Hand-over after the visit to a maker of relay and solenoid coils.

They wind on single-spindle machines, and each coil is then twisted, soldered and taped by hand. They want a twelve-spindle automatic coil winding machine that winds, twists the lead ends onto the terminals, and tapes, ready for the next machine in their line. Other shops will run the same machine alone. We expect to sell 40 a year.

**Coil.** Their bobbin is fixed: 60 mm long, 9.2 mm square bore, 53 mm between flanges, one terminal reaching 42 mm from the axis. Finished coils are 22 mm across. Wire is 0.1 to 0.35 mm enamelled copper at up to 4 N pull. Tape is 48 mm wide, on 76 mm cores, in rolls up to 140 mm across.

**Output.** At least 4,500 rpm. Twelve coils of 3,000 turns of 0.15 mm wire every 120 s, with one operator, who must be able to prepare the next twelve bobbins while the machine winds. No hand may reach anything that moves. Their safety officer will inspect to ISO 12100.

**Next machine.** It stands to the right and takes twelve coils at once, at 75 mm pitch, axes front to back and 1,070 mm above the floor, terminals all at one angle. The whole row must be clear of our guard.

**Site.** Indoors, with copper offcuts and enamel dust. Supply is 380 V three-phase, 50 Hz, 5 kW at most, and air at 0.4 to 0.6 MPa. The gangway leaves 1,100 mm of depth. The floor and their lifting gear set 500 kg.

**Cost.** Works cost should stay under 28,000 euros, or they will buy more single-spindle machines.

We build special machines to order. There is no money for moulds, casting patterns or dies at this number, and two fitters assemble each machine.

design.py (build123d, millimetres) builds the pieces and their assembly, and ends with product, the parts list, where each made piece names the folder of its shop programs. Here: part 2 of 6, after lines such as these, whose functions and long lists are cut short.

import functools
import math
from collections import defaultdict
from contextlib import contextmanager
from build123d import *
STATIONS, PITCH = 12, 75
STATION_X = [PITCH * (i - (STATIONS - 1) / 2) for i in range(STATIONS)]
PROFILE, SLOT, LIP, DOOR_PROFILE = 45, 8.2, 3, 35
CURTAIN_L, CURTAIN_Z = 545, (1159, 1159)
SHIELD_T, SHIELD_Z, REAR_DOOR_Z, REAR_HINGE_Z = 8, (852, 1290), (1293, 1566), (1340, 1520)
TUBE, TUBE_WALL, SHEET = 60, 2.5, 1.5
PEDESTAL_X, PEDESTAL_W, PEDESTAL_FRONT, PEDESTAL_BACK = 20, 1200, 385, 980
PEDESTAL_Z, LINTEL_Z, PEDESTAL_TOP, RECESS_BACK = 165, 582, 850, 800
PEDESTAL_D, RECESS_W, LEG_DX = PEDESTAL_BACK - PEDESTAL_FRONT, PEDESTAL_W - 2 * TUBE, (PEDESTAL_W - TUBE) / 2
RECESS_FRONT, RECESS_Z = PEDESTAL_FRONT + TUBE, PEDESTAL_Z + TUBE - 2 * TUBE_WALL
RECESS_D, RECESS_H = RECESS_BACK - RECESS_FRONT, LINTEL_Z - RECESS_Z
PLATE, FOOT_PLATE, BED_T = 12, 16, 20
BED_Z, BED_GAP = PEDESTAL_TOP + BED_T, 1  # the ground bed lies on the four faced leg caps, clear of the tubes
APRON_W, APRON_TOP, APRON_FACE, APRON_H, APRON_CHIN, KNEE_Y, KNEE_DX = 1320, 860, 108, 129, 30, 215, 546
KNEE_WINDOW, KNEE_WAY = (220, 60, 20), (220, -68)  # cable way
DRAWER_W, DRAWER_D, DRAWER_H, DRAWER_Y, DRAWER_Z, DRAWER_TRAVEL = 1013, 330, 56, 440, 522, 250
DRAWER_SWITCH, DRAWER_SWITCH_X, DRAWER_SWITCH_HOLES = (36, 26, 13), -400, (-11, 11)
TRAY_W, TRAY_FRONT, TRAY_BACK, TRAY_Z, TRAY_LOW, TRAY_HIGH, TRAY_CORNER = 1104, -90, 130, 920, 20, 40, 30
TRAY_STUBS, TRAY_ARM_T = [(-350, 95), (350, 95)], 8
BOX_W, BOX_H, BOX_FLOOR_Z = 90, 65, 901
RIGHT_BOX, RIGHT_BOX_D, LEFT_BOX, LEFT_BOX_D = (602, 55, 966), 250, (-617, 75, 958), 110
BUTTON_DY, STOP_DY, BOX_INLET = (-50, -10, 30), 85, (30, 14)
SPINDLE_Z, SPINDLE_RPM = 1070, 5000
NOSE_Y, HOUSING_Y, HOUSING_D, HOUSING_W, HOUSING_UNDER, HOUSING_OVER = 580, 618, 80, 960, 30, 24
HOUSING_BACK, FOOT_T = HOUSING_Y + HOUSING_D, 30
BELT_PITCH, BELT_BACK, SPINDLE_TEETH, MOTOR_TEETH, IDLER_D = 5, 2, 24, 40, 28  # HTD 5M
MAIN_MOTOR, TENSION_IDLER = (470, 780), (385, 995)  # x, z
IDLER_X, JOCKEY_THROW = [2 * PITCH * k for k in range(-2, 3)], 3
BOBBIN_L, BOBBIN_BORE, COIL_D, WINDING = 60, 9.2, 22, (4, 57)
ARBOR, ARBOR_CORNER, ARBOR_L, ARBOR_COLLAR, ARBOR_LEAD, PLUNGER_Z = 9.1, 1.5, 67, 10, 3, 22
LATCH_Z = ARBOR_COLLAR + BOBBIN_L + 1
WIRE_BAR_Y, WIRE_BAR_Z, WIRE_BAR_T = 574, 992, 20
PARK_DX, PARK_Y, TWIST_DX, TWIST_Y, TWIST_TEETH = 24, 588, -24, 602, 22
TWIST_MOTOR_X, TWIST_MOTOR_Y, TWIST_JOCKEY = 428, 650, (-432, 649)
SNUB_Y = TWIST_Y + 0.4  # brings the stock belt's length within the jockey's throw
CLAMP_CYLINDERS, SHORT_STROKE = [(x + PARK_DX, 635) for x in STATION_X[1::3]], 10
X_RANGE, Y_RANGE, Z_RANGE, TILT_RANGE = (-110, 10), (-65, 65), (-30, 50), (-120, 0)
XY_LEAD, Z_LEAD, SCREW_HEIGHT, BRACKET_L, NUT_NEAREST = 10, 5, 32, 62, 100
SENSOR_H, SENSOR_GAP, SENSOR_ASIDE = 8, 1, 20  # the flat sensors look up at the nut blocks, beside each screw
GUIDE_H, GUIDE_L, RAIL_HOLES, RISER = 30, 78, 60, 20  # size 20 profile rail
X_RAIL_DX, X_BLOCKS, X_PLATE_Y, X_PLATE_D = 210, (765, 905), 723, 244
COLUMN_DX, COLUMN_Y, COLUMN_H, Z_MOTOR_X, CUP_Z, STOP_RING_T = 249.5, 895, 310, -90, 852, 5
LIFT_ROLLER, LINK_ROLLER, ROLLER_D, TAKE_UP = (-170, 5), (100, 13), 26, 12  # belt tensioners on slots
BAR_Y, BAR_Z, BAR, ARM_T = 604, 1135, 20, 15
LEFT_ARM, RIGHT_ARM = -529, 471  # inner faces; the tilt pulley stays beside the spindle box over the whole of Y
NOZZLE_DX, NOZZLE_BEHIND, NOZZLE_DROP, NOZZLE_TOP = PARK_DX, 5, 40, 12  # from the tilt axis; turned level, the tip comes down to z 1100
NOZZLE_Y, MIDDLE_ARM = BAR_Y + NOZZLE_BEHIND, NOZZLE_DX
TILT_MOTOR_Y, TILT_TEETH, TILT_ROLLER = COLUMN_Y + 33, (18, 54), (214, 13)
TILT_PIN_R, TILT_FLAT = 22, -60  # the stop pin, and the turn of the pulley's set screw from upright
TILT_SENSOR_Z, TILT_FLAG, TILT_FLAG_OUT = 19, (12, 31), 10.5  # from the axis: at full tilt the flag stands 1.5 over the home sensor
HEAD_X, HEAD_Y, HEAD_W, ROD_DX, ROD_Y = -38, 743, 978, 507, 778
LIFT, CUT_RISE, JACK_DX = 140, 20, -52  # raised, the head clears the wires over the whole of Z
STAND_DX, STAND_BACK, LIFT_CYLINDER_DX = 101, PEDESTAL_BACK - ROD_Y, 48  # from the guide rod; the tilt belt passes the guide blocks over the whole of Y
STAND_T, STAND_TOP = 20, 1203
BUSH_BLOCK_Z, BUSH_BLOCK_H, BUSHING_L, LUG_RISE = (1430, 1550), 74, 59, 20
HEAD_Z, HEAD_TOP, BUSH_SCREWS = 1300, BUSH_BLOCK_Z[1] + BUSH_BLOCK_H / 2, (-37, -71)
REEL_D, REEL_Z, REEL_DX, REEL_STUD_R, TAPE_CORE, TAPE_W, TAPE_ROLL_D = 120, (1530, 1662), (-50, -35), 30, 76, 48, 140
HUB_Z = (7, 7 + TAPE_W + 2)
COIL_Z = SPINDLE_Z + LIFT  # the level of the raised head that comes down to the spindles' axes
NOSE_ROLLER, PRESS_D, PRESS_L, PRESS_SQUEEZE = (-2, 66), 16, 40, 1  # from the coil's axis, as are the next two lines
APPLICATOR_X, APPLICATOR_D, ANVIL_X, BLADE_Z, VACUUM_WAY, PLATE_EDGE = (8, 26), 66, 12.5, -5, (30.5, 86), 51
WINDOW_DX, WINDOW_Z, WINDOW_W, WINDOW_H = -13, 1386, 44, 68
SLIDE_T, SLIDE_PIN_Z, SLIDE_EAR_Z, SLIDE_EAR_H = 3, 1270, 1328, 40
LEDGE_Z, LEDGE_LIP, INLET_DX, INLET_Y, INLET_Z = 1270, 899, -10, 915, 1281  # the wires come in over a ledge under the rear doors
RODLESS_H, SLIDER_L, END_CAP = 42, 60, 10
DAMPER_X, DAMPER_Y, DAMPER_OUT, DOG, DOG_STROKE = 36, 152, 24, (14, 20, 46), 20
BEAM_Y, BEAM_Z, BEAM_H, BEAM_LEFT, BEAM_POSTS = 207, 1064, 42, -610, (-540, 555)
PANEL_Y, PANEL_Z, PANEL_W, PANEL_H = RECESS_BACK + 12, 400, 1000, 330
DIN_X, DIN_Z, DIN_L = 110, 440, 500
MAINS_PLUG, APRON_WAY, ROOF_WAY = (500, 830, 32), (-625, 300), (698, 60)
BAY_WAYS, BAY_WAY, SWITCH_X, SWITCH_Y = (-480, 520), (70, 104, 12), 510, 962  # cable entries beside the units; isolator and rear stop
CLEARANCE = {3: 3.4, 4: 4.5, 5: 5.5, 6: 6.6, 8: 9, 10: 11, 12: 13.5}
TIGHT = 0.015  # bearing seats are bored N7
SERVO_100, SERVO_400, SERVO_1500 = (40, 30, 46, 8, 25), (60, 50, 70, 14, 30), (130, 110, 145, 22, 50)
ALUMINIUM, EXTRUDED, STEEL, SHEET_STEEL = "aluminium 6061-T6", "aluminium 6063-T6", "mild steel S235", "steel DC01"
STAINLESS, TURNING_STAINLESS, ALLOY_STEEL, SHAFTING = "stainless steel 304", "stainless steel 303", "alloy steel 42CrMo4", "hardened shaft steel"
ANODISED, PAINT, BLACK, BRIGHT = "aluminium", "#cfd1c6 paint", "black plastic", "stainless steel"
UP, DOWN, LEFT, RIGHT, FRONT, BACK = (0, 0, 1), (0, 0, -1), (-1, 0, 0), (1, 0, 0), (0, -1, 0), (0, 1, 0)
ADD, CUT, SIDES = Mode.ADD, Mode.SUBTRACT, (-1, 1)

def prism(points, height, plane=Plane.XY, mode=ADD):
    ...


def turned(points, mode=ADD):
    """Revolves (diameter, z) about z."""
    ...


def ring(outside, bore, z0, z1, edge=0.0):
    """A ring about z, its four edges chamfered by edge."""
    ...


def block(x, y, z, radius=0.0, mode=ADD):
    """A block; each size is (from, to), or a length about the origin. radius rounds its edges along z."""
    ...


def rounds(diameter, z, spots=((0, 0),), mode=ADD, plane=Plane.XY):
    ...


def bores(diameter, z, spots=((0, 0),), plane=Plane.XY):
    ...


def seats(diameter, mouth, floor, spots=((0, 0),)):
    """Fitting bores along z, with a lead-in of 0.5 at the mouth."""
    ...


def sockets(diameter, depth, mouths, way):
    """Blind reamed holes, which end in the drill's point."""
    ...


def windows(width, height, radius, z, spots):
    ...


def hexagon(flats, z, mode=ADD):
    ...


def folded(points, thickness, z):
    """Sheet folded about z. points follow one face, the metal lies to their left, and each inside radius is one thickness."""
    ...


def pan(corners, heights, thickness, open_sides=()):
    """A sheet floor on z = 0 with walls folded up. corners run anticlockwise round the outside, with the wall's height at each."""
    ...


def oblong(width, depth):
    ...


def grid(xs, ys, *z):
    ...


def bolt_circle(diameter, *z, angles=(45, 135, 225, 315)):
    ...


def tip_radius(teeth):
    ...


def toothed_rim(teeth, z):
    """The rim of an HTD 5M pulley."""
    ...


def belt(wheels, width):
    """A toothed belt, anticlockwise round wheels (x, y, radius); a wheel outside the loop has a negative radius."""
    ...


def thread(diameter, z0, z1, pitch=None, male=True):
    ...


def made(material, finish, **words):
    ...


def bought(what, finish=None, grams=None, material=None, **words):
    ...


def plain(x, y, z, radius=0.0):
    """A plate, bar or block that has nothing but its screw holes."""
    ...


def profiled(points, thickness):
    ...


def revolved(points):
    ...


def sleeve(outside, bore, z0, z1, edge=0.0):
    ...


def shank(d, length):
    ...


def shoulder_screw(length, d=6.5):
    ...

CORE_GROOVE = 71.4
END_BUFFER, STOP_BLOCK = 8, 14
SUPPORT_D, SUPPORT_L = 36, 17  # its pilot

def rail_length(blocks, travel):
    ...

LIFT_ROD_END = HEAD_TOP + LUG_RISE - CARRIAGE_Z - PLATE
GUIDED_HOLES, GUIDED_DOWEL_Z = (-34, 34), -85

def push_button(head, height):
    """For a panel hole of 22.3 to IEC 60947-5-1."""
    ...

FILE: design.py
@bought("emergency stop button 22 mm, two NC contacts 24 V", "red plastic", 70, "PA6")
def make_stop_button():
    return push_button(42, 40)


@bought("lit push button 22 mm 24 V, green", "#4fd0c8 plastic", 30, "PA6")
def make_start_button():
    return push_button(23, 11)


@bought("lit push button 22 mm 24 V, yellow", "#f0d060 plastic", 30, "PA6")
def make_reset_button():
    return push_button(23, 11)


@bought("lit push button 22 mm 24 V, red", "#f08890 plastic", 30, "PA6")
def make_pause_button():
    return push_button(23, 11)


TOUCH_SCREEN = "touch screen panel 24 V 8 W with brass M3 inserts"


@bought(TOUCH_SCREEN, "#35343c plastic", 850, "ABS")
def make_screen_bezel():
    with BuildPart() as part:
        block(234, 168, (0, 8), 6)
        block(216, 150, (-36, 0), 2)
        block(183, 106, (5, 8), mode=CUT)
    return part.part


@bought(TOUCH_SCREEN, "black rubber", material="foam")
def make_screen_gasket():  # adhesive foam, which bonds the glass
    with BuildPart() as part:
        block(180, 103, (5, 6))
        block(168, 91, (5, 6), mode=CUT)
    return part.part


@bought(TOUCH_SCREEN, "#eef4ff plastic", 95, "glass")
def make_screen_glass():
    return plain(180, 103, (6, 8))


STACK_LIGHT = "three-colour LED stack light 50 mm, 24 V 3 W, with folding foot"


@bought(STACK_LIGHT, "#d8d2c8 plastic", 220, "ABS")
def make_stack_light_base():
    with BuildPart() as part:
        block((-54, 4), 40, (0, 4), 6)
        block(30, 26, (4, 30))
        rounds(42, 30, [(0, 33)], plane=Plane.XZ)
        turned([(0, 45), (22, 45), (22, 80), (44, 84), (52, 92), (52, 152), (0, 152)])
    return part.part


def stack_tier(top):
    return revolved([(0, 0), (52, 0), (52, 45), (top, 48), (0, 48)])


@bought(STACK_LIGHT, "#129a1e plastic", 50, "PC")
def make_green_tier():
    return stack_tier(50)


@bought(STACK_LIGHT, "#ffd21a plastic", 50, "PC")
def make_amber_tier():
    return stack_tier(50)


@bought(STACK_LIGHT, "#f01414 plastic", 50, "PC")
def make_red_tier():
    return stack_tier(44)


CURTAIN = "safety light curtain type 2, 24 V 4 W, sender and receiver, with end brackets"


@bought(CURTAIN, "#e09a08 paint", 700, ALUMINIUM)
def make_curtain_bar():
    with BuildPart() as part:
        block((2, 40), 35, (0, CURTAIN_L), 4)
        block((38, 40), 20, (0, CURTAIN_L), mode=CUT)
    return part.part


@bought(CURTAIN, BLACK, 30, "PC")
def make_curtain_window():
    return plain((38, 41), 20, (0, CURTAIN_L))


@bought(CURTAIN, BLACK, 40, "PA6-GF30")
def make_curtain_cap():
    with BuildPart() as part:
        block((0, 41), 36, (0, 10), 2)
        block((0, 3), 24, (10, 42))
    return part.part


@bought("LED strip lamp 24 V 18 W, 1200 long, violet-blue", "#8f88ff plastic", 350, ALUMINIUM)
def make_strip_lamp():
    with BuildPart() as part:
        block(1200, (PROFILE / 2, PROFILE / 2 + 16), (-15, SHEET))
        for side in SIDES:
            block((290 * side, 310 * side), (-8, PROFILE / 2), (0, SHEET))
    return part.part


DOOR_SWITCH_HOLES = grid((-15, 15), [0])


@bought("coded door safety switch 24 V 4 W with magnetic catch and guard lock", "grey plastic", 70, "PA6")
def make_door_switch():
    with BuildPart() as part:
        block(60, (-12, 52), (0, 6))
        block(60, (28, 52), (DOOR_PROFILE - PROFILE, 14))
    return part.part


SWITCH_FACE = PROFILE / 2 - SHIELD_T


@bought("compact coded safety switch 24 V 4 W with magnetic catch and guard lock", "grey plastic", 70, "PA6")
def make_guard_switch():
    with BuildPart() as part:
        block(70, (-10, SWITCH_FACE - 2), (0, 6))
        block(40, (-10, SWITCH_FACE), (0, 30))
    return part.part


@bought("coded magnetic safety switch 24 V, two channels, assured range 5", "grey plastic", 30, "PA6")
def make_drawer_switch():  # the open drawer lets a hand up to the nozzle stage and the spindle belt
    return plain(*DRAWER_SWITCH[:2], (0, DRAWER_SWITCH[2]), 2)


@bought("coded magnet 36 x 26 x 13", "grey plastic", 20, "PA6")
def make_drawer_magnet():
    return plain(*DRAWER_SWITCH[:2], (0, DRAWER_SWITCH[2]), 2)


# ======== Pedestal ========


def square_tube(length):
    with BuildPart() as part:
        block(TUBE, TUBE, (0, length), 2 * TUBE_WALL)
        block(TUBE - 2 * TUBE_WALL, TUBE - 2 * TUBE_WALL, (0, length), TUBE_WALL, CUT)
    return part.part


@made(STEEL, PAINT)
def make_front_leg():
    return square_tube(PEDESTAL_TOP - PLATE - PEDESTAL_Z)


@made(STEEL, PAINT)
def make_rear_leg():
    return square_tube(PEDESTAL_TOP - PLATE - PEDESTAL_Z)


@made(STEEL, PAINT)
def make_long_tube():
    with BuildPart() as part:
        add(square_tube(RECESS_W))
        bores(8, (-TUBE / 2, TUBE_WALL - TUBE / 2), [(17, RECESS_W - 92)], Plane.YZ)  # vents it in welding and stoving
    return part.part


@made(STEEL, PAINT)
def make_side_tube():
    return square_tube(PEDESTAL_D - 2 * TUBE)


@made(STEEL, PAINT)
def make_foot_plate():
    return profiled([(-30, -30, 4), (145, -30, 4), (145, 24, 4), (30, 45, 4), (-30, 45, 4)], FOOT_PLATE)


@made(STEEL, PAINT)
def make_leg_cap():  # caps, pads and bearers are faced and drilled in one setting after welding
    return plain(TUBE, TUBE, (0, PLATE + BED_GAP), 2 * TUBE_WALL)


@made(STEEL, PAINT)
def make_stage_pad():
    return plain(100, 40, (0, PLATE), 4)


@made(STEEL, PAINT)
def make_lift_pad():
    with BuildPart() as part:
        block(110, 80, (0, PLATE), 4)
        bores(8, (0, PLATE), grid(GUIDED_HOLES, [0]))  # dowels
    return part.part


@made(SHEET_STEEL, PAINT)
def make_recess_liner():
    with BuildPart() as part:
        folded([(0, -SHEET), (RECESS_D, -SHEET), (RECESS_D, RECESS_H)], SHEET, RECESS_W)
    return part.part


@made(SHEET_STEEL, PAINT)
def make_recess_side():
    with BuildPart() as part:
        prism([(0, 0), (RECESS_D - SHEET, 0, 2), (RECESS_D - SHEET, RECESS_H + 15), (0, RECESS_H + 15)], SHEET)
        bores(40, (0, SHEET), [(200, 55)])
    return part.part


SIDE_PANEL = PEDESTAL_D - TUBE, PEDESTAL_TOP - PEDESTAL_Z - TUBE
SIDE_Y, SIDE_Z = (PEDESTAL_FRONT + PEDESTAL_BACK) / 2, (PEDESTAL_Z + PEDESTAL_TOP) / 2
MAINS_SPOT, AIR_SPOT, ISOLATOR_Z, REAR_STOP_Z, ISOLATOR_LUGS = (190, -220), (-170, 190), 705, 785, (-24, 24)


@made(SHEET_STEEL, PAINT)
def make_left_panel():  # air outlet
    with BuildPart() as part:
        block(*SIDE_PANEL, (0, SHEET), 3)
        windows(90, 6, 3, (0, SHEET), grid([-178], range(-100, 50, 14)))
    return part.part


@made(SHEET_STEEL, PAINT)
def make_right_panel():
    with BuildPart() as part:
        block(*SIDE_PANEL, (0, SHEET), 3)
        bores(20.4, (0, SHEET), [MAINS_SPOT])  # gland M20
    return part.part


@made(SHEET_STEEL, PAINT)
def make_switch_plate():  # the isolator and the rear stop button face the aisle behind the machine
    with BuildPart() as part:
        block((SWITCH_X - PEDESTAL_X - RECESS_W / 2, 90), (LINTEL_Z + TUBE, PEDESTAL_TOP - 2), (-SHEET, 0))
        bores(41, (-SHEET, 0), [(0, ISOLATOR_Z)])
        bores(22.3, (-SHEET, 0), [(0, REAR_STOP_Z)])  # IEC 60947-5-1
    return part.part


BAY_ENTRIES = grid(BAY_WAYS, [RECESS_BACK + 60])
BAY_SHEET = (PEDESTAL_X - RECESS_W / 2, PEDESTAL_X + RECESS_W / 2), (RECESS_BACK, PEDESTAL_BACK - TUBE + 15)


@made(SHEET_STEEL, PAINT)
def make_bay_roof():  # shuts the electrical bay off from the wire path and the drawer
    with BuildPart() as part:
        block(*BAY_SHEET, (-SHEET, 0))
        windows(*BAY_WAY, (-SHEET, 0), BAY_ENTRIES)
    return part.part


BAY_INLETS = [(-486, 900), (-470, 912)]  # the guard's earth lead and the doors' lead come in from below


@made(SHEET_STEEL, PAINT)
def make_bay_floor():  # keeps hands and dirt from the live units
    with BuildPart() as part:
        block(*BAY_SHEET, (0, SHEET))
        bores(9, (0, SHEET), BAY_INLETS)
    return part.part


@bought("adhesive cable entry frame 70 x 104 with slit membrane, IP54", "black rubber", 25, "rubber EPDM")
def make_bay_entry():
    width, height, radius = BAY_WAY
    with BuildPart() as part:
        block(width, height, (-3, 0), radius)
        block(width + 8, height + 8, (0, 4), radius + 4)
        block(width - 4, height - 4, (-3, 4), radius - 2, CUT)
    return part.part


FAN_SPOT = (-250, -190)


@made(SHEET_STEEL, PAINT)
def make_rear_cover():
    with BuildPart() as part:
        block(PEDESTAL_W - 20, PEDESTAL_TOP - PEDESTAL_Z - 10, (0, SHEET), 5)
        windows(84, 6, 3, (0, SHEET), [(FAN_SPOT[0], FAN_SPOT[1] + 11 * k) for k in range(-4, 5)])
        block((PEDESTAL_X - SWITCH_X - 40, PEDESTAL_X - SWITCH_X + 40), (ISOLATOR_Z - 40 - SIDE_Z, REAR_STOP_Z + 35 - SIDE_Z), (0, SHEET), 6, CUT)
    return part.part


@made(STEEL, PAINT)
def make_panel_bar():
    return plain(25, PANEL_H, (0, 10))


@made(STEEL, PAINT)
def make_earth_boss():  # its face is masked from the coat
    return plain(25, 25, (0, 10))


@made("galvanised steel DX51D", "zinc steel")
def make_electrical_panel():
    return plain(PANEL_W, PANEL_H, (-2, 0), 5)


@bought("top-hat rail EN 60715, 35 x 7.5", "zinc steel", 170, STEEL)
def make_din_rail():
    with BuildPart() as part:
        half = [(13.5, 0), (13.5, 6.5), (17.5, 6.5), (17.5, 7.5), (12.5, 7.5), (12.5, 1)]
        prism(half + [(-u, v) for u, v in half[::-1]], DIN_L, Plane.YZ.offset(-DIN_L / 2))
    return part.part


MOUNT = "levelling machine mount 116, M16"


@bought(MOUNT, "chrome", 1100, STEEL, threads=[thread(16, 60, 185)])
def make_machine_foot():
    with BuildPart() as part:
        turned([(0, 12), (112, 12), (112, 20), (96, 30), (40, 38), (16, 38), (16, 185), (0, 185)])
        hexagon(24, (38, 56))
    return part.part


@bought(MOUNT, "#e8601c plastic", 150, "PA6")
def make_machine_foot_pad():
    return revolved([(0, 0), (116, 0), (116, 12), (0, 12)])


BED_CABLE_HOLES, FOOT_DOWEL = [(-490, 790), (370, 485)], 12


@made(STEEL, PAINT)
def make_bed():  # the origin lies under the middle of the spindle row, in the guard's front face
    depth = (BED_GAP, BED_T)
    with BuildPart() as part:
        block((-APRON_W / 2, PEDESTAL_X + PEDESTAL_W / 2), (PEDESTAL_FRONT, PEDESTAL_BACK), depth, 6)
        sweep = (COLUMN_Y + X_RANGE[0] - 43, COLUMN_Y + X_RANGE[1] + 45)
        block((-COLUMN_DX - 110, Z_MOTOR_X + 130), sweep, depth, 25, CUT)  # left column and lift motor
        block((COLUMN_DX - 110, COLUMN_DX + 110), sweep, depth, 25, CUT)  # right column
        block(156, (RECESS_FRONT + PLATE - 4, RECESS_FRONT + PLATE + 68), depth, 6, CUT)  # loader lift
        block((408, 502), (HOUSING_BACK + 7, HOUSING_BACK + 34), depth, 8, CUT)  # spindle belt
        windows(220, 215, 20, depth, grid((-210, 210), [PARK_Y - 28]))  # open to the drawer in front of the scrap pan
        windows(150, 110, 20, depth, [(0, SCRAP_PAN[1] + 11)])
        bores(8, depth, grid((-FOOT_DX, FOOT_DX), [HOUSING_Y + FOOT_DOWEL]))  # dowels
        bores(56, depth, BED_CABLE_HOLES)
    return part.part


SCRAP_PAN = (-25, 601)


@made(STAINLESS, BRIGHT)
def make_scrap_pan():  # catches the cut ends, and roofs the X rails and the Y screw
    with BuildPart() as part:
        pan(oblong(840, 142), [16] * 4, 1)
    return part.part


# ======== Drawer, apron, tray and button boxes ========


@made(STEEL, PAINT)
def make_runner_bar():
    return plain(20, 20, (0, 300))


RUNNER = "ball-bearing drawer runner 300 x 35 with hold-in detent and release lever"


@bought(RUNNER, "zinc steel", 190, STEEL)
def make_runner_outer():
    with BuildPart() as part:
        block((-150, 152), 35, (0, 10))
        block(300, 30, (4.5, 8.5), mode=CUT)
        block(300, 22, (1.5, 10), mode=CUT)
    return part.part


@bought(RUNNER, "zinc steel", 120, STEEL)
def make_runner_inner():
    with BuildPart() as part:
        block(300, 29.8, (4.6, 8.4))
        block(300, 21, (8.4, 12))
        bores(10, (4, 12), grid((-120, 120), [0]))
    return part.part


@made(SHEET_STEEL, PAINT)
def make_drawer():
    with BuildPart() as part:
        pan(oblong(DRAWER_W, DRAWER_D), [DRAWER_H] * 4, SHEET)
    return part.part


@bought("bow handle 155, counterbored for M5", BLACK, 55, "PA6-GF30")
def make_drawer_handle():
    with BuildPart() as part:
        prism([(-77, 0), (-54, 0), (-46, 26, 8), (46, 26, 8), (54, 0), (77, 0), (77, 16, 5), (56, 38, 16), (-56, 38, 16), (-77, 16, 5)], 26, Plane.XZ.offset(-13))
    return part.part


BEARER_Z = APRON_TOP - SHEET - 8
KNEE_FOOT, KNEE_HEAD = (PEDESTAL_FRONT, LINTEL_Z + 6), (KNEE_Y, APRON_TOP - APRON_H + 3)


@made(STEEL, PAINT)
def make_knee():  # the origin is the apron's upper front edge
    with BuildPart() as part:
        edge = [KNEE_FOOT, (PEDESTAL_FRONT, BEARER_Z), (10, BEARER_Z), (10, 760), (45, KNEE_HEAD[1]), KNEE_HEAD]
        prism([(y, z - APRON_TOP) for y, z in edge], 5)
        windows(*KNEE_WINDOW, (0, 5), [KNEE_WAY])
    return part.part


@made(SHEET_STEEL, PAINT)
def make_knee_cover():
    with BuildPart() as part:
        block(2 * KNEE_DX, (2, math.dist(KNEE_FOOT, KNEE_HEAD)), (0, SHEET))
        bores(36, (0, SHEET), [(KNEE_DX - 53, 155)])
    return part.part


@made(STEEL, PAINT)
def make_apron_bearer():
    return plain(70, (10, PEDESTAL_FRONT - 2), (0, 8))


BOX_STUBS = [(LEFT_BOX[0], LEFT_BOX[1]), (RIGHT_BOX[0], LEFT_BOX[1])]
BOX_WAYS = [(x + math.copysign(14, x), y) for x, y in BOX_STUBS]


@made(SHEET_STEEL, PAINT)
def make_apron():
    with BuildPart() as part:
        folded([(PEDESTAL_FRONT - 1, 0), (0, 0), (0, -APRON_FACE), (APRON_CHIN, -APRON_H), (APRON_CHIN + 25, -APRON_H)], SHEET, APRON_W)
        bores(22, (0, SHEET), [(y, x) for x, y in (*BOX_WAYS, APRON_WAY)], Plane.XZ)  # cable ways
        for x in BEAM_POSTS:  # the posts' feet stand on the faced bearers
            block((BEAM_Y + PLATE - 36, BEAM_Y + PLATE + 36), (-SHEET, 0), (x - 56, x + 56), mode=CUT)
    return part.part


@made(SHEET_STEEL, PAINT)
def make_apron_floor():
    with BuildPart() as part:
        block(APRON_W, (APRON_CHIN + 25, KNEE_Y), (0, SHEET))
    return part.part


def apron_web(back, thickness):
    low = SHEET - APRON_H
    return profiled([(back, -SHEET), (SHEET, -SHEET, 2), (SHEET, 1 - APRON_FACE, 2), (APRON_CHIN + 0.8, low, 2), (back, low)], thickness)


@made(SHEET_STEEL, PAINT)
def make_apron_cheek():
    return apron_web(PEDESTAL_FRONT - 1, SHEET)


@made(SHEET_STEEL, PAINT)
def make_apron_rib():  # under each tray stub
    return apron_web(KNEE_Y - 10, 2)


@made(STEEL, PAINT)
def make_tray_stub():
    return square_tube(TRAY_Z - TRAY_ARM_T - APRON_TOP)


@made(STEEL, PAINT)
def make_tray_arm():  # a hand's 200 N on the tray's front edge gives 48 MPa
    return plain(TUBE, (-135, TUBE / 2), (0, TRAY_ARM_T))


def tray_corners(grow=0.0):
    side, back, front, cut = TRAY_W / 2 + grow, TRAY_BACK + grow, TRAY_FRONT - grow, TRAY_CORNER + 0.6 * grow
    return [(cut - side, front), (side - cut, front), (side, front + cut), (side, back), (-side, back), (-side, front + cut)]


def tray_rim(y):
    return TRAY_LOW + (TRAY_HIGH - TRAY_LOW) * (y - TRAY_FRONT) / (TRAY_BACK - TRAY_FRONT)


@made(STAINLESS, BRIGHT)
def make_tray():
    with BuildPart() as part:
        pan(tray_corners(), [tray_rim(y) for _, y in tray_corners()], SHEET)
    return part.part


@bought("clip-on rubber edge trim 7 x 11", "black rubber", 180, "rubber EPDM")
def make_tray_trim():
    with BuildPart() as part:
        for outside, inside, z, height, mode in ((2.5, -4, -8, 11, ADD), (0, -SHEET, -9, 9.2, CUT)):
            edges = [Wire.make_polygon([(x, y, tray_rim(y) + z) for x, y in tray_corners(grow)]) for grow in (outside, inside)]
            extrude(Face(edges[0], edges[1:]), height, dir=UP, mode=mode)
    return part.part


@made(STEEL, PAINT)
def make_box_stub():
    return square_tube(BOX_FLOOR_Z - APRON_TOP)


def box_floor(depth, way):
    half = BOX_W / 2 - SHEET
    with BuildPart() as part:
        folded([(-half, 24), (-half, 0), (half, 0), (half, 24)], 2, depth - 5)
        bores(22, (-2, 0), [way], Plane.XZ)
    return part.part


@made(SHEET_STEEL, PAINT)
def make_left_box_floor():
    return box_floor(LEFT_BOX_D, (BOX_WAYS[0][0] - LEFT_BOX[0], 0))


@made(SHEET_STEEL, PAINT)
def make_right_box_floor():
    return box_floor(RIGHT_BOX_D, (BOX_WAYS[1][0] - RIGHT_BOX[0], RIGHT_BOX[1] - BOX_WAYS[1][1]))


def button_box(depth, buttons):
    with BuildPart() as part:
        pan(oblong(BOX_W, depth), [BOX_H] * 4, SHEET)
        bores(22.3, (0, SHEET), [(0, -y) for y in buttons])  # IEC 60947-5-1
    return part.part


@made(SHEET_STEEL, PAINT)
def make_left_button_box():
    with BuildPart() as part:
        add(button_box(LEFT_BOX_D, [0]))
        bores(9, (-BOX_W / 2, SHEET - BOX_W / 2), [BOX_INLET], Plane.YZ)  # for the light curtain's lead
    return part.part


@made(SHEET_STEEL, PAINT)
def make_right_button_box():
    return button_box(RIGHT_BOX_D, [*BUTTON_DY, STOP_DY])


# ======== Nozzle stage ========


@made(ALUMINIUM, ANODISED)
def make_stage_base():
    with BuildPart() as part:
        block(500, PEDESTAL_D - 10, (0, PLATE), 8)
        windows(110, 420, 20, (0, PLATE), grid((-115, 115), [0]))
    return part.part


@made(ALUMINIUM, ANODISED)
def make_rail_riser():
    return plain(rail_length(X_BLOCKS, X_RANGE) + 2 * (END_BUFFER + STOP_BLOCK), 50, (0, RISER))


@made(ALUMINIUM, ANODISED)
def make_stop_block():  # holds a buffer end-on to the slide; its two M6 grip with 3.6 kN against the drive's peak of 2.15
    return plain((0, STOP_BLOCK), 40, (0, GUIDE_H - 2))


@made(ALUMINIUM, ANODISED)
def make_motor_bracket():
    with BuildPart() as part:
        foot = PLATE - SCREW_HEIGHT
        half = [(47, -SCREW_HEIGHT), (47, foot), (32, foot), (32, 32)]
        prism(half + [(-u, v) for u, v in half[::-1]], BRACKET_L + SUPPORT_L)
        seats(SUPPORT_D, BRACKET_L + SUPPORT_L, 0)  # FK12
        seats(SERVO_400[1], 0, 4)  # 60 servo pilot
        bores(28, (-32, 0), [(0, BRACKET_L / 2)], Plane.XZ)  # to reach the coupling's set screws
    return part.part


NUT_BLOCK_L, NUT_BLOCK_UNDER = 47, SCREW_HEIGHT - SENSOR_H - SENSOR_GAP


@made(ALUMINIUM, ANODISED)
def make_x_nut_block():
    with BuildPart() as part:
        block(72, (-NUT_BLOCK_UNDER, 32), (0, NUT_BLOCK_L), 2)
        seats(28, 0, NUT_BLOCK_L)
    return part.part


@made(ALUMINIUM, ANODISED)
def make_y_nut_block():
    with BuildPart() as part:
        prism([(-26, -NUT_BLOCK_UNDER), (40, -NUT_BLOCK_UNDER), (40, -13, 10), (78, -13), (78, -2), (26, -2, 10), (26, 26), (-26, 26)], NUT_BLOCK_L)
        seats(28, 0, NUT_BLOCK_L)
    return part.part


@made(ALUMINIUM, ANODISED)
def make_x_plate():
    return plain(600, (0, X_PLATE_D), (0, PLATE), 6)


COLUMNS = [(side * COLUMN_DX, 0) for side in SIDES]


@made(ALUMINIUM, ANODISED)
def make_y_plate():
    with BuildPart() as part:
        block(2 * COLUMN_DX + 90, 144, (0, PLATE), 6)
        bores(30, (0, PLATE), COLUMNS)
        seats(54, PLATE, PLATE - 2, COLUMNS)  # support rings
        windows(7, 7 + TAKE_UP, 3.5, (0, PLATE), [LIFT_ROLLER, LINK_ROLLER])
        seats(SERVO_400[1], PLATE, 0, [(Z_MOTOR_X, 0)])  # 60 servo pilot
    return part.part


@made(ALUMINIUM, ANODISED)
def make_support_ring():  # the seat of an FK12
    return sleeve(53.96, SUPPORT_D, -2, SUPPORT_L, 0.5)


CAP_T = 14


@made(ALUMINIUM, ANODISED)
def make_column():
    top = COLUMN_H - CAP_T
    return revolved([(56, 0), (76, 0), (76, top), (53, top), (52, top - 0.5), (52, top - 5), (50, top - 5), (50, 30), (56, 30)])


@made(ALUMINIUM, ANODISED)
def make_column_cap():  # for an LMF30LUU
    return revolved([(45, -4), (51, -4), (51.96, -3.5), (51.96, 0), (76, 0), (76, CAP_T), (46, CAP_T), (45, CAP_T - 0.5)])


@made(ALUMINIUM, ANODISED)
def make_nut_cup():
    return revolved([(28, 0.5), (29, 0), (47, 0), (48, 0.5), (48, 59.5), (47, 60), (31, 60), (29.95, 59.5), (29.95, 42), (28, 42)])


LIFT_ROD_L = BAR_Z - BAR / 2 - CUP_Z - 42


@made(SHAFTING, "steel")
def make_lifting_rod():
    return revolved([(18, 0), (29, 0), (30, 0.5), (30, LIFT_ROD_L - 0.5), (29, LIFT_ROD_L), (0, LIFT_ROD_L), (0, 90.4), (18, 85)])


@made("rubber NBR", "black rubber")
def make_stop_ring():
    return sleeve(44, 31, 0, STOP_RING_T)


def pulley(teeth, bore, rim, hub=None):
    """An HTD 5M pulley; hub lists (diameter, z) steps up to the rim."""
    with BuildPart() as part:
        toothed_rim(teeth, rim)
        if hub:
            turned([(0, 0), *hub, (hub[-1][0], rim[0]), (0, rim[0])])
        seats(bore, 0, rim[1])
    return part.part


def toothed_belt(length, width):
    return bought(f"toothed belt HTD 5M, {width} wide, {length} long", "black rubber", round(length * width / 270), "rubber CR")


@toothed_belt(450, 9)
def make_lift_belt():
    return belt([(x, 0, tip_radius(SPINDLE_TEETH)) for x in (-COLUMN_DX, Z_MOTOR_X)] + [(*LIFT_ROLLER, -ROLLER_D / 2)], 9)


@toothed_belt(1120, 9)
def make_link_belt():
    return belt([(x, y, tip_radius(SPINDLE_TEETH)) for x, y in COLUMNS] + [(*LINK_ROLLER, -ROLLER_D / 2)], 9)


NOZZLE_X, EYELET_DY, EYELET_SUNK = [x + NOZZLE_DX for x in STATION_X], -22, 10


@made(ALUMINIUM, ANODISED)
def make_nozzle_beam():
    halves = [[(end - 80 * side, -32, 20), (end - 50 * side, -50, 20), (end, -50), (end, 0), (330 * side, 0, 20), (290 * side, 22, 20)]
              for side, end in zip(SIDES, (LEFT_ARM, RIGHT_ARM))]
    with BuildPart() as part:
        prism(halves[1] + halves[0][::-1], BAR)
        windows(14, 54, 7, (BAR - EYELET_SUNK, BAR), grid(NOZZLE_X, [EYELET_DY - 20]))  # sunk eyelets keep the wires low under the taping head
    return part.part


@bought("ceramic wire eyelet on an M4 stem", "#e8a8cc plastic", 4, STEEL, threads=[thread(4, 0, -7)])
def make_wire_eyelet():
    with BuildPart() as part:
        turned([*shank(4, 7), (8, 0), (8, 2), (0, 2)])
        prism([(-3, 2), (3, 2), (5, 14, 4), (-5, 14, 4)], 3, Plane.XZ.offset(-1.5))
        bores(4, 4, [(0, 9)], Plane.XZ)
    return part.part


ARM_NOSE = [(-13, -13, 10), (4, -13), (9, -BAR / 2, 7)]  # its underside passes over the spindle box at the bottom of Z


def nozzle_arm(outer_face, tail):
    prism([(ARM_NOSE[0][0], tail[-1][1], 10), *ARM_NOSE, *tail], ARM_T)
    bores(18, (0, ARM_T))
    seats(21 - TIGHT, ARM_T - outer_face, 5 if outer_face else ARM_T - 5)  # bearing 6801, on the inner face


@made(ALUMINIUM, "black paint")
def make_left_nozzle_arm():
    reach, roller = TILT_MOTOR_Y - BAR_Y, TILT_ROLLER[0]
    with BuildPart() as part:
        nozzle_arm(0, [(reach - 55, -BAR / 2, 12), (reach - 35, -34, 6), (reach + 34, -34, 6), (reach + 34, 34, 6), (roller - 15, 34, 6), (roller - 35, TILT_SENSOR_Z, 12)])
        seats(SERVO_400[1], ARM_T, 0, [(reach, 0)])  # 60 servo pilot
        bores(8, (0, ARM_T), [(TILT_PIN_R, 0)])
        windows(7, 7 + TAKE_UP, 3.5, (0, ARM_T), [TILT_ROLLER])
    return part.part


@made(STEEL, "black paint")
def make_right_nozzle_arm():
    end = COLUMN_Y - BAR_Y + 4
    with BuildPart() as part:
        nozzle_arm(ARM_T, [(end, -BAR / 2, 4), (end, BAR / 2, 4), (25, BAR / 2, 12), (10, 15, 12)])
    return part.part


@made(STEEL, "black paint")
def make_middle_nozzle_arm():  # halves the bar's span: the wires bow it 0.02 along the coils, and it rings at 160 Hz
    with BuildPart() as part:
        block((-BAR / 2, COLUMN_Y - BAR_Y - 32), BAR, (0, ARM_T))
        seats(14, ARM_T, 0)
    return part.part


@bought("PTFE-lined plain bush 12 x 14 x 15", "bronze", 5, "phosphor bronze")
def make_middle_bush():
    return sleeve(14.04, 12.02, 0, ARM_T)


JOURNAL = ARM_T + 4

def nozzle_bar(left, right):
    with BuildPart() as part:
        block((left, right), BAR, BAR)
        bores(3, BAR, [(x, NOZZLE_BEHIND) for x in NOZZLE_X if left < x < right])
        sockets(10, 22, [(left, 0, 0)], RIGHT)  # trunnions
        sockets(10, 22, [(right, 0, 0)], LEFT)
    return part.part


@made(ALUMINIUM, "#5a1812 paint")
def make_nozzle_bar():
    return nozzle_bar(LEFT_ARM + 2, MIDDLE_ARM - JOURNAL / 2)


@made(ALUMINIUM, "#5a1812 paint")
def make_right_nozzle_bar():
    return nozzle_bar(MIDDLE_ARM + JOURNAL / 2, RIGHT_ARM - 2)


def trunnion(spigot, length):
    return [(0, -spigot), (9, -spigot), (10.04, 1 - spigot), (10.04, 0), (14.5, 0), (14.5, 2), (12, 2), (12, length - 0.5), (11, length), (0, length)]


@made(TURNING_STAINLESS, BRIGHT)
def make_drive_trunnion():
    with BuildPart() as part:
        turned(trunnion(20, 32))
        prism([(-6, 5.5), (6, 5.5), (6, 7), (-6, 7)], 14, Plane.XY.offset(18).rotated((0, 0, TILT_FLAT)), CUT)
        block(12, (4.5, 7), (-15, -5), mode=CUT)
    return part.part


@made(TURNING_STAINLESS, BRIGHT)
def make_idle_trunnion():
    return revolved(trunnion(11, 9))


@made(TURNING_STAINLESS, BRIGHT)
def make_middle_trunnion():  # set screws on its two flats clock the halves of the bar alike
    half = [(11.97, JOURNAL / 2), (10.04, JOURNAL / 2), (10.04, JOURNAL / 2 + 19), (9, JOURNAL / 2 + 20), (0, JOURNAL / 2 + 20)]
    with BuildPart() as part:
        turned([(d, -z) for d, z in half[::-1]] + half)
        for side in SIDES:
            block(12, (4.5, 7), (side * (JOURNAL / 2 + 5), side * (JOURNAL / 2 + 15)), mode=CUT)
    return part.part


@bought("carbide winding nozzle, shank 3, bore 0.8", "steel", 2, STEEL)
def make_nozzle():
    return revolved([(0.8, -NOZZLE_DROP), (1.8, -NOZZLE_DROP), (1.8, -20), (3, -17), (3, BAR / 2), (5, BAR / 2), (5, NOZZLE_TOP), (3, NOZZLE_TOP), (0.8, 9)])


@made(ALUMINIUM, ANODISED)
def make_tilt_pulley():  # a pin in the arm stops it 1.3 degrees past each end of the tilt; the second slot balances the first
    half = (TILT_RANGE[1] - TILT_RANGE[0]) / 2
    with BuildPart() as part:
        add(pulley(TILT_TEETH[1], 12, (0, 12)))
        with BuildSketch() as slots:
            for middle in (0, 180):
                SlotArc(Edge.make_circle(TILT_PIN_R, start_angle=middle - half, end_angle=middle + half), 9)
        extrude(slots.sketch, 12, mode=CUT)
    return part.part


@toothed_belt(835, 9)
def make_tilt_belt():
    return belt([(0, 0, tip_radius(TILT_TEETH[1])), (-TILT_ROLLER[0], TILT_ROLLER[1], -ROLLER_D / 2), (BAR_Y - TILT_MOTOR_Y, 0, tip_radius(TILT_TEETH[0]))], 9)


# ======== Spindle box ========

SPINDLE_SPOTS, FOOT_DX = [(x, 0) for x in STATION_X], (HOUSING_W - FOOT_T) / 2
FOOT_H = SPINDLE_Z - HOUSING_UNDER - BED_Z


@made("ductile iron", "blackened steel")
def make_spindle_housing():  # from continuously cast bar
    with BuildPart() as part:
        block(HOUSING_W, (-HOUSING_UNDER, HOUSING_OVER), (0, HOUSING_D))
        bores(28, (0, HOUSING_D), SPINDLE_SPOTS)
        seats(32 - TIGHT, 0, 9, SPINDLE_SPOTS)  # bearings 6002
        seats(32 - TIGHT, HOUSING_D, HOUSING_D - 9, SPINDLE_SPOTS)
        sockets(8, 14, grid((-FOOT_DX, FOOT_DX), [-HOUSING_UNDER], HOUSING_D / 2), BACK)  # dowels
    return part.part


def housing_foot():
    front, shoulder = WIRE_BAR_Y - HOUSING_Y, WIRE_BAR_Z + WIRE_BAR_T - BED_Z
    with BuildPart() as part:
        prism([(front, 0), (HOUSING_D, 0), (HOUSING_D, FOOT_H), (0, FOOT_H), (front, shoulder)], FOOT_T, Plane.XY.offset(-FOOT_T / 2))
        bores(8, (-FOOT_H, 12 - FOOT_H), [(HOUSING_D / 2, 0)], Plane.XZ)  # dowels
        sockets(8, 13, [(FOOT_DOWEL, 0, 0)], BACK)
    return part.part


@made(ALUMINIUM, ANODISED)
def make_left_housing_foot():
    with BuildPart() as part:
        add(housing_foot())
        block(3 * HOUSING_D, (WIRE_BAR_Z - BED_Z - 26, WIRE_BAR_Z - BED_Z - 6), (FOOT_T / 2 - 8, FOOT_T / 2), mode=CUT)  # passes the twist belt
    return part.part


@made(ALUMINIUM, "black paint")
def make_right_housing_foot():
    return housing_foot()


@made(ALUMINIUM, "black paint")
def make_bearing_cap():  # its bores make a gap seal round the spindle noses
    with BuildPart() as part:
        block(HOUSING_W - 2 * FOOT_T + 20, 2 * HOUSING_OVER, (0, 6), 3)
        bores(23, (0, 6), SPINDLE_SPOTS)
    return part.part


SEAT = HOUSING_Y - NOSE_Y
PULLEY_L, BELT_W = 28, 15
PULLEY_SEAT = 14.98  # round, and a slip fit: each arbor is turned into phase under the tensioned belt, and the locknut then clamps the pulley
TAIL = SEAT + HOUSING_D + PULLEY_L


@made(ALLOY_STEEL, "steel", threads=[thread(14, TAIL - 1, TAIL + 9, 1)])
def make_spindle():
    with BuildPart() as part:
        socket = [(0, 28.9), (9.8, 26), (9.8, 25), (10, 25), (10, 0.5), (11, 0)]  # arbor socket 10 H7, 25 deep
        nose = [(21, 0), (22, 0.5), (22, SEAT - 1), (19, SEAT - 1), (19, SEAT), (15, SEAT)]
        journal = [(15, TAIL - PULLEY_L), (PULLEY_SEAT, TAIL - PULLEY_L), (PULLEY_SEAT, TAIL - 3)]
        turned([*socket, *nose, *journal, (12.5, TAIL - 3), (12.5, TAIL - 1), (14, TAIL - 1), (14, TAIL + 8), (12, TAIL + 9), (0, TAIL + 9)])
    return part.part


@made(TURNING_STAINLESS, BRIGHT)
def make_bearing_spacer():
    return sleeve(19, 15.2, 0, HOUSING_D - 18)


@made(ALUMINIUM, ANODISED)
def make_spindle_pulley():
    return pulley(SPINDLE_TEETH, 15, (PULLEY_L - BELT_W, PULLEY_L), [(19, 0), (19, 2), (28, 2)])


@made(ALUMINIUM, ANODISED)
def make_motor_pulley():
    return pulley(MOTOR_TEETH, 22, (PULLEY_L - BELT_W, PULLEY_L), [(42, 0)])


def square_mandrel(size, start, tip):
    """Fits the bobbin's square bore, with a turned point to lead it on."""
    block(size, size, (start, tip), ARBOR_CORNER)
    turned([(12, tip - ARBOR_LEAD), (14, tip - ARBOR_LEAD), (14, tip), (12 - 2 * ARBOR_LEAD, tip)], CUT)


@made(ALLOY_STEEL, "steel")
def make_arbor():  # passes right through the bobbin; one ball takes up the play, the other latches behind the far flange
    with BuildPart() as part:
        turned([(0, -24), (9, -24), (9.98, -23.5), (9.98, 0), (18, 0), (18, ARBOR_COLLAR), (0, ARBOR_COLLAR)])
        square_mandrel(ARBOR, ARBOR_COLLAR, ARBOR_COLLAR + ARBOR_L)
        sockets(4, 5, [(0, ARBOR / 2, z) for z in (PLUNGER_Z, LATCH_Z)], FRONT)
        block(10, (4.5, 6), (-18, -6), mode=CUT)  # flat for the clamp screw
    return part.part


@made(ALUMINIUM, ANODISED)
def make_index_block():
    return plain(12, 32, (0, 15))


def bobbin(barrel):
    """z runs from the terminal flange toward the operator."""
    with BuildPart() as part:
        block(32, 40, (0, 4), 5)
        block(6, (18, 42), (0, 4))
        block(22, (-20, 13), (BOBBIN_L - 3, BOBBIN_L), 3)
        block((-10, -5), (10, 33), (BOBBIN_L - 3, BOBBIN_L))
        rounds(barrel, WINDING)
        block(BOBBIN_BORE, BOBBIN_BORE, (0, BOBBIN_L), 1.5, CUT)
    return part.part


@bought("coil bobbin, empty", "white plastic", 14, "PA6", prop=True)
def make_bobbin():
    return bobbin(16)


@bought("coil bobbin, wound", "copper", 70, "PA6", prop=True)
def make_coil():
    return bobbin(COIL_D)


@made(ALUMINIUM, ANODISED)
def make_motor_plate():
    with BuildPart() as part:
        block(150, (-70, PEDESTAL_TOP + BED_GAP - MAIN_MOTOR[1]), (0, 15), 2)
        seats(SERVO_1500[1], 0, 4)  # 130 servo pilot
        bores(60, (0, 15))
    return part.part


@made(ALUMINIUM, ANODISED)
def make_tension_post():  # slides on its slots to tension the belt
    top = TENSION_IDLER[1] - BED_Z + 15
    with BuildPart() as part:
        prism([(-70, 0), (15, 0), (15, top, 5), (-15, top, 5), (-15, PLATE, 8), (-70, PLATE)], 20, Plane.XZ)
        windows(14, 6.6, 3.3, (0, PLATE), grid((-58, -36), [-10]))
    return part.part


@toothed_belt(2525, 15)
def make_spindle_belt():
    row = [(x, 0, tip_radius(SPINDLE_TEETH)) for x in STATION_X] + [(x, 0, -IDLER_D / 2) for x in IDLER_X]
    below = [(TENSION_IDLER[0], TENSION_IDLER[1] - SPINDLE_Z, -IDLER_D / 2), (MAIN_MOTOR[0], MAIN_MOTOR[1] - SPINDLE_Z, tip_radius(MOTOR_TEETH))]
    return belt(sorted(row, reverse=True) + below, BELT_W)


COVER_GAP = 40


@made(ALUMINIUM, ANODISED)
def make_cover_spacer():
    return sleeve(10, 5.5, 0, COVER_GAP)


@made(SHEET_STEEL, "black paint")
def make_belt_cover():
    with BuildPart() as part:
        folded([(COVER_GAP + SHEET, BED_Z + 2 - SPINDLE_Z), (COVER_GAP + SHEET, HOUSING_OVER), (1, HOUSING_OVER)], SHEET, (-HOUSING_W / 2, 505))
    return part.part


# ======== Parking pins, nippers and twisters ========

PARK_X, TWIST_X = [x + PARK_DX for x in STATION_X], [x + TWIST_DX for x in STATION_X]
STRIP_Z, STRIP_T, SLEEVE_L = WIRE_BAR_Z + WIRE_BAR_T + 1, 8, 47.3
SLEEVE_BORE, SLEEVE_RELIEF, RELIEF_L = 6.2, 7, 42
PIN_L, PIN_PILOT, NIPPER_L, HOOK_Z, TWIST_COVER_H = 60, 5, 49, 61.5, 26
SNUB_X, SPRING_POCKET = [x + PITCH / 2 for x in TWIST_X[:-1]], 17
CLAMP_SPRING_D, CLAMP_SPRING_WIRE = 12.5, 1.2


@made(ALUMINIUM, ANODISED)
def make_wire_bar():
    twisters = grid(TWIST_X, [TWIST_Y - WIRE_BAR_Y])
    with BuildPart() as part:
        block(HOUSING_W - 2 * FOOT_T, (0, 86), (0, WIRE_BAR_T))
        bores(11, (0, WIRE_BAR_T), twisters)
        seats(13 - TIGHT, 0, 5, twisters)  # bearings 686
        seats(13 - TIGHT, WIRE_BAR_T, WIRE_BAR_T - 5, twisters)
        seats(6, WIRE_BAR_T, WIRE_BAR_T - PIN_PILOT, grid(PARK_X, [PARK_Y - WIRE_BAR_Y]))  # pilots of the parking pins
    return part.part


@made("spring steel", "steel")
def make_clamp_spring():  # free length 52, one round each piston rod: four shut the clamps with 141 N, and air opens them against 199
    return sleeve(CLAMP_SPRING_D, CLAMP_SPRING_D - 2 * CLAMP_SPRING_WIRE, 0, SPRING_POCKET + 1)


@made(ALUMINIUM, ANODISED)
def make_clamp_strip():  # lifts the sleeves and the nippers
    tabs = [corner for x, y in CLAMP_CYLINDERS[::-1] for corner in ((x + 15, 23, 6), (x + 15, y - WIRE_BAR_Y + 10, 5), (x - 15, y - WIRE_BAR_Y + 10, 5), (x - 15, 23, 6))]
    with BuildPart() as part:
        prism([(PARK_X[0] - 11, 23), (PARK_X[0] - 11, 0), (PARK_X[-1] + 11, 0), (PARK_X[-1] + 11, 23), *tabs], STRIP_T)
        seats(10, STRIP_T, 0, grid(PARK_X, [PARK_Y - WIRE_BAR_Y]))
    return part.part


@made("phosphor bronze", "bronze")
def make_scrap_sleeve():  # rises to pinch the wire on the ring under the pin's head, and sheds the scrap as it falls
    bore = [(SLEEVE_BORE, SLEEVE_L), (SLEEVE_BORE, RELIEF_L + 0.25), (SLEEVE_RELIEF, RELIEF_L), (SLEEVE_RELIEF, 0)]  # only its top 5 comes near the pin
    return revolved([(9, 0), (10.04, 1), (10.04, STRIP_T), (12, STRIP_T), (12, SLEEVE_L - 6), (9, SLEEVE_L), *bore])


@bought("ground stainless shoulder screw 6 x 65, M5", BRIGHT, 17, STAINLESS, threads=[thread(5, 0, -9)])
def make_parking_pin():
    return shoulder_screw(PIN_L + PIN_PILOT, 5.98)


def blade(width, length, thickness, bevel=30):
    """A knife whose edge lies at y = length."""
    run = thickness / math.tan(math.radians(bevel))
    with BuildPart() as part:
        prism([(0, 0), (length, 0), (length - run, thickness), (0, thickness)], width, Plane.YZ.offset(-width / 2))
    return part.part


@made("tool steel O1", "steel")
def make_wire_nipper():  # the spindle turns the terminal down past it, and the taut tail parts on its edge
    return blade(15, NIPPER_L, 1.5)


@made(TURNING_STAINLESS, BRIGHT)
def make_twister():  # the nozzle lays the folded lead into its hook
    with BuildPart() as part:
        turned([(0, -42), (5, -42), (6, -41.5), (6, 0), (8, 0), (8, HOOK_Z + 3.5), (6, HOOK_Z + 4.5), (0, HOOK_Z + 4.5)])
        bores(3, 10, [(0, HOOK_Z)], Plane.YZ)
        block(10, (0, 5), (HOOK_Z - 3, HOOK_Z), mode=CUT)
        block(6, (2.5, 4), (-31, -23), mode=CUT)
    return part.part


@made(ALUMINIUM, ANODISED)
def make_twister_pulley():
    return pulley(TWIST_TEETH, 6, (11, 22), [(8, 0), (8, 2), (13, 2)])


@made(ALUMINIUM, ANODISED)
def make_twist_pinion():
    return pulley(TWIST_TEETH, 8, (11, 22), [(13, 0)])


@made(ALUMINIUM, "black paint")
def make_twist_motor_plate():
    with BuildPart() as part:
        block((-24, FOOT_DX - FOOT_T / 2 - TWIST_MOTOR_X), 60, (0, 8), 1)
        seats(SERVO_100[1], 0, 8)  # 40 servo pilot
    return part.part


@toothed_belt(2250, 9)
def make_twist_belt():  # an idler in each gap wraps it 120 degrees round every pulley: seven teeth in mesh
    row = sorted([(x, TWIST_Y, tip_radius(TWIST_TEETH)) for x in TWIST_X] + [(x, SNUB_Y, -IDLER_D / 2) for x in SNUB_X])
    back = [(TWIST_MOTOR_X, TWIST_MOTOR_Y, tip_radius(TWIST_TEETH)), (*TWIST_JOCKEY, IDLER_D / 2)]
    return belt([(x, y - TWIST_Y, r) for x, y, r in row + back], 9)


@made(ALUMINIUM, ANODISED)
def make_twist_spacer():
    return sleeve(10, 5.5, 0, TWIST_COVER_H - SHEET)


@made(SHEET_STEEL, "black paint")
def make_twist_cover():  # keeps fingers and wire scraps out of the belt
    with BuildPart() as part:
        folded([(2, -0.5), (2, -TWIST_COVER_H), (46, -TWIST_COVER_H)], SHEET, HOUSING_W - 2 * FOOT_T - 4)
    return part.part


# ======== Taping head ========


def head_stand():
    """x runs back from the guide rod, y up from the bed."""
    top, shelf = STAND_TOP - BED_Z, LEDGE_Z - BED_Z
    with BuildPart() as part:
        prism([(-220, 0), (140, 0), (STAND_BACK, 120), (STAND_BACK, shelf - 40), (STAND_BACK - 8, shelf), (125, shelf), (108, top, 12), (-300, top), (-300, top - 80)], STAND_T, Plane.XY.offset(-STAND_T / 2))
        prism([(-185, 45, 20), (40, 45, 20), (40, top - 90, 20), (-245, top - 90, 20)], STAND_T, Plane.XY.offset(-STAND_T / 2), CUT)
        block((75, STAND_BACK - 30), (130, top - 35), STAND_T, 20, CUT)
    return part.part


@made(ALUMINIUM, ANODISED)
def make_left_stand():
    return head_stand()


@made(ALUMINIUM, ANODISED)
def make_right_stand():
    return head_stand()


CARRIAGE_OUT = STAND_DX + STAND_T / 2 + RODLESS_H


@made(ALUMINIUM, ANODISED)
def make_head_carriage():  # x runs outward from the guide rod; the narrow end passes the cutter slide, and bears the jack
    half = [(JACK_DX - 9, -10, 4), (-24, -10, 8), (-14, -17, 4), (12, -17, 8), (24, -23, 4), (73, -23, 8), (73, -79, 4), (CARRIAGE_OUT, -79, 4)]
    with BuildPart() as part:
        prism(half + [(u, -v, r) for u, v, r in half[::-1]], PLATE)
        seats(25, PLATE, PLATE - 4)
    return part.part


@made(ALUMINIUM, ANODISED)
def make_carriage_link():
    return plain(SLIDER_L, (-23, 75), (0, 8), 3)


@made(SHAFTING, "steel")
def make_head_rod():
    length = LIFT_ROD_END + 4 + PLATE
    return revolved([(0, 0), (24, 0), (25, 0.5), (25, length - 0.5), (24, length), (0, length)])


@made(ALUMINIUM, ANODISED)
def make_bushing_block():
    with BuildPart() as part:
        block((-82, 24), 2 * (ROD_Y - HEAD_Y - PLATE), BUSH_BLOCK_H, 2)
        seats(40, BUSH_BLOCK_H / 2, BUSH_BLOCK_H / 2 - BUSHING_L)  # LM25UU, a slip fit
        bores(13, BUSH_BLOCK_H, [(JACK_DX, 0)])
        bores(34, BUSH_BLOCK_H)
    return part.part


@made(STAINLESS, BRIGHT)
def make_bushing_keeper():
    with BuildPart() as part:
        block(46, 45, (0, 2), 3)
        bores(30, (0, 2))
    return part.part


@made(ALUMINIUM, ANODISED)
def make_lift_lug():
    with BuildPart() as part:
        block((-62, LIFT_CYLINDER_DX + 16), 46, (0, PLATE), 4)
        block((-62, -26), 46, (-LUG_RISE, 0), 4)
        bores(27, (0, PLATE))
        bores(11, (0, PLATE), [(LIFT_CYLINDER_DX, 0)])
    return part.part


@bought("shock absorber M10 x 1, stroke 8, 10 J, with hard stop face", "blackened steel", 35, STEEL, threads=[thread(10, 0, -DAMPER_OUT + 2, 1)])
def make_shock_absorber():
    with BuildPart() as part:
        turned([(0, -DAMPER_OUT), (8.5, -DAMPER_OUT), (8.5, 2 - DAMPER_OUT), (10, 2 - DAMPER_OUT), (10, 30), (0, 30)])
        hexagon(13, (0, 4))
    return part.part


REEL_SPOTS = [(x + REEL_DX[k % 2], REEL_Z[k % 2]) for k, x in enumerate(STATION_X)]


@made(ALUMINIUM, ANODISED)
def make_reel_plate():  # y runs up from the top of the applicators
    left, right, top, rail, finger = HEAD_X - HEAD_W / 2, HEAD_X + HEAD_W / 2, HEAD_TOP - HEAD_Z, 255, REEL_Z[1] - HEAD_Z + 16
    fingers = [corner for x, _ in REEL_SPOTS[-3::-2] for corner in ((x + 15, rail, 8), (x + 15, finger, 8), (x - 15, finger, 8), (x - 15, rail, 8))]
    last, low = REEL_SPOTS[-1][0], COIL_Z + PLATE_EDGE - HEAD_Z
    step = STATION_X[0] - 18
    with BuildPart() as part:
        prism([(left, 0, 3), (step, 0, 8), (step, low, 3), (right, low, 3), (right, top, 3), (last + 15, top, 8), (last + 15, finger, 8),
               (last - 15, finger, 8), (last - 15, rail, 8), *fingers, (left + 64, rail, 8), (left + 64, top, 3), (left, top, 3)], PLATE)
        windows(WINDOW_W, WINDOW_H, 7, (0, PLATE), [(x + WINDOW_DX, WINDOW_Z - HEAD_Z) for x in STATION_X[:-1]])
        windows(HEAD_W - 128, 14, 7, (0, PLATE), [(HEAD_X, 159)])
        bores(CLEARANCE[6], (0, PLATE), [(HEAD_X + side * (ROD_DX + dx), 70) for side, dx in grid(SIDES, BUSH_SCREWS)])
        bores(7, (0, PLATE), [(x + VACUUM_WAY[0], COIL_Z + VACUUM_WAY[1] - HEAD_Z) for x in STATION_X])  # vacuum tubes
    return part.part


@bought("star knob 45 with M8 stud", BLACK, 35, "PA6-GF30", threads=[thread(8, 0, -11)])
def make_head_knob():
    with BuildPart() as part:
        turned([*shank(8, 11), (18, 0), (18, 14), (45, 18), (45, 28), (38, 31), (0, 31)])
        bores(12, (14, 31), bolt_circle(50, angles=range(0, 360, 60)))
    return part.part


AXLE_L = HUB_Z[1] + 29


@made(TURNING_STAINLESS, BRIGHT, threads=[thread(8, -2.5, -11), thread(8, AXLE_L - 22, AXLE_L)])
def make_reel_axle():
    with BuildPart() as part:
        turned([(0, -11), (6.4, -11), (8, -10.2), (8, -2.5), (6.2, -2.5), (6.2, 0), (22, 0), (22, 5), (10, 5),
                (10, HUB_Z[1] - 1.5), (8, HUB_Z[1] - 0.5), (8, AXLE_L - 0.8), (6.4, AXLE_L), (0, AXLE_L)])
        for side in SIDES:
            block((9.5 * side, 12 * side), 24, (0, 5), mode=CUT)  # spanner flats
    return part.part


@made("felt", "grey felt")
def make_brake_felt():
    return sleeve(22, 10.4, 5, HUB_Z[0])


@made(ALUMINIUM, ANODISED)
def make_reel_hub():  # an O-ring in its groove, squeezed 8%, drives a tape core of 76 and lets a hand pull it off
    middle = sum(HUB_Z) / 2
    with BuildPart() as part:
        ring(TAPE_CORE - 0.5, 10.1, *HUB_Z, 0.5)
        turned([(CORE_GROOVE, middle - 1.7), (TAPE_CORE, middle - 1.7), (TAPE_CORE, middle + 1.7), (CORE_GROOVE, middle + 1.7)], CUT)
        bores(20, HUB_Z, bolt_circle(42, angles=(55, 125, 235, 305)))
    return part.part


@made("aluminium 5052-H32", "#2a3cf0 paint")
def make_reel_flange():  # comes off by its keyholes
    with BuildPart() as part:
        ring(REEL_D, 33, 0, 3)
        windows(42, 32, 4, (0, 3), grid([0], (-REEL_D / 2, REEL_D / 2)))
        with BuildSketch() as keyholes:
            for start in (0, 180):
                SlotArc(Edge.make_circle(REEL_STUD_R, start_angle=start, end_angle=start + 36), CLEARANCE[6])
            with Locations(*bolt_circle(2 * REEL_STUD_R, angles=(36, 216))):
                Circle(6.5)
        extrude(keyholes.sketch, 3, mode=CUT)
    return part.part


SPRING_L = 10


@made("spring steel", "steel")
def make_brake_spring():  # wire 1, free length 16
    return sleeve(12, 10, 0, SPRING_L)


@bought("roll of polyester insulating tape, 48 wide", "#e2c25a plastic", 550, "PET", prop=True)
def make_tape_roll():
    return sleeve(TAPE_ROLL_D, TAPE_CORE, HUB_Z[0] + 1, HUB_Z[1] - 1)


ROLLER_L = 60


@bought("shoulder screw 6.5 x 60, M5", "blackened steel", 19, STEEL, threads=[thread(5, 0, -9)])
def make_roller_pin():
    return shoulder_screw(ROLLER_L)


@bought("shoulder screw 6.5 x 3.3, M5", "blackened steel", 5, STEEL, threads=[thread(5, 0, -9)])
def make_slide_pin():
    return shoulder_screw(SLIDE_T + 0.3)


@made("acetal (POM)", "#cfc8b8 plastic")
def make_small_roller():
    return sleeve(15, 6.7, 0.2, ROLLER_L - 0.2, 0.5)


@made("PTFE", "#cfc8b8 plastic")
def make_large_roller():  # the lower one meets the tape's sticky side
    return sleeve(25, 6.7, 0.2, ROLLER_L - 0.2, 0.5)


@made("PTFE", "white plastic")
def make_nose_roller():  # meets the sticky side, and hangs the tape in front of the press roller
    return sleeve(15, 6.7, 0.2, ROLLER_L - 0.2, 0.5)


PRESS_AT = ((COIL_D + PRESS_D) / 2 - PRESS_SQUEEZE) * math.cos(math.radians(45))  # right of and above the coil's axis
APPLICATOR_TOP, SUCTION_Z = HEAD_Z - COIL_Z, BLADE_Z + 4.5
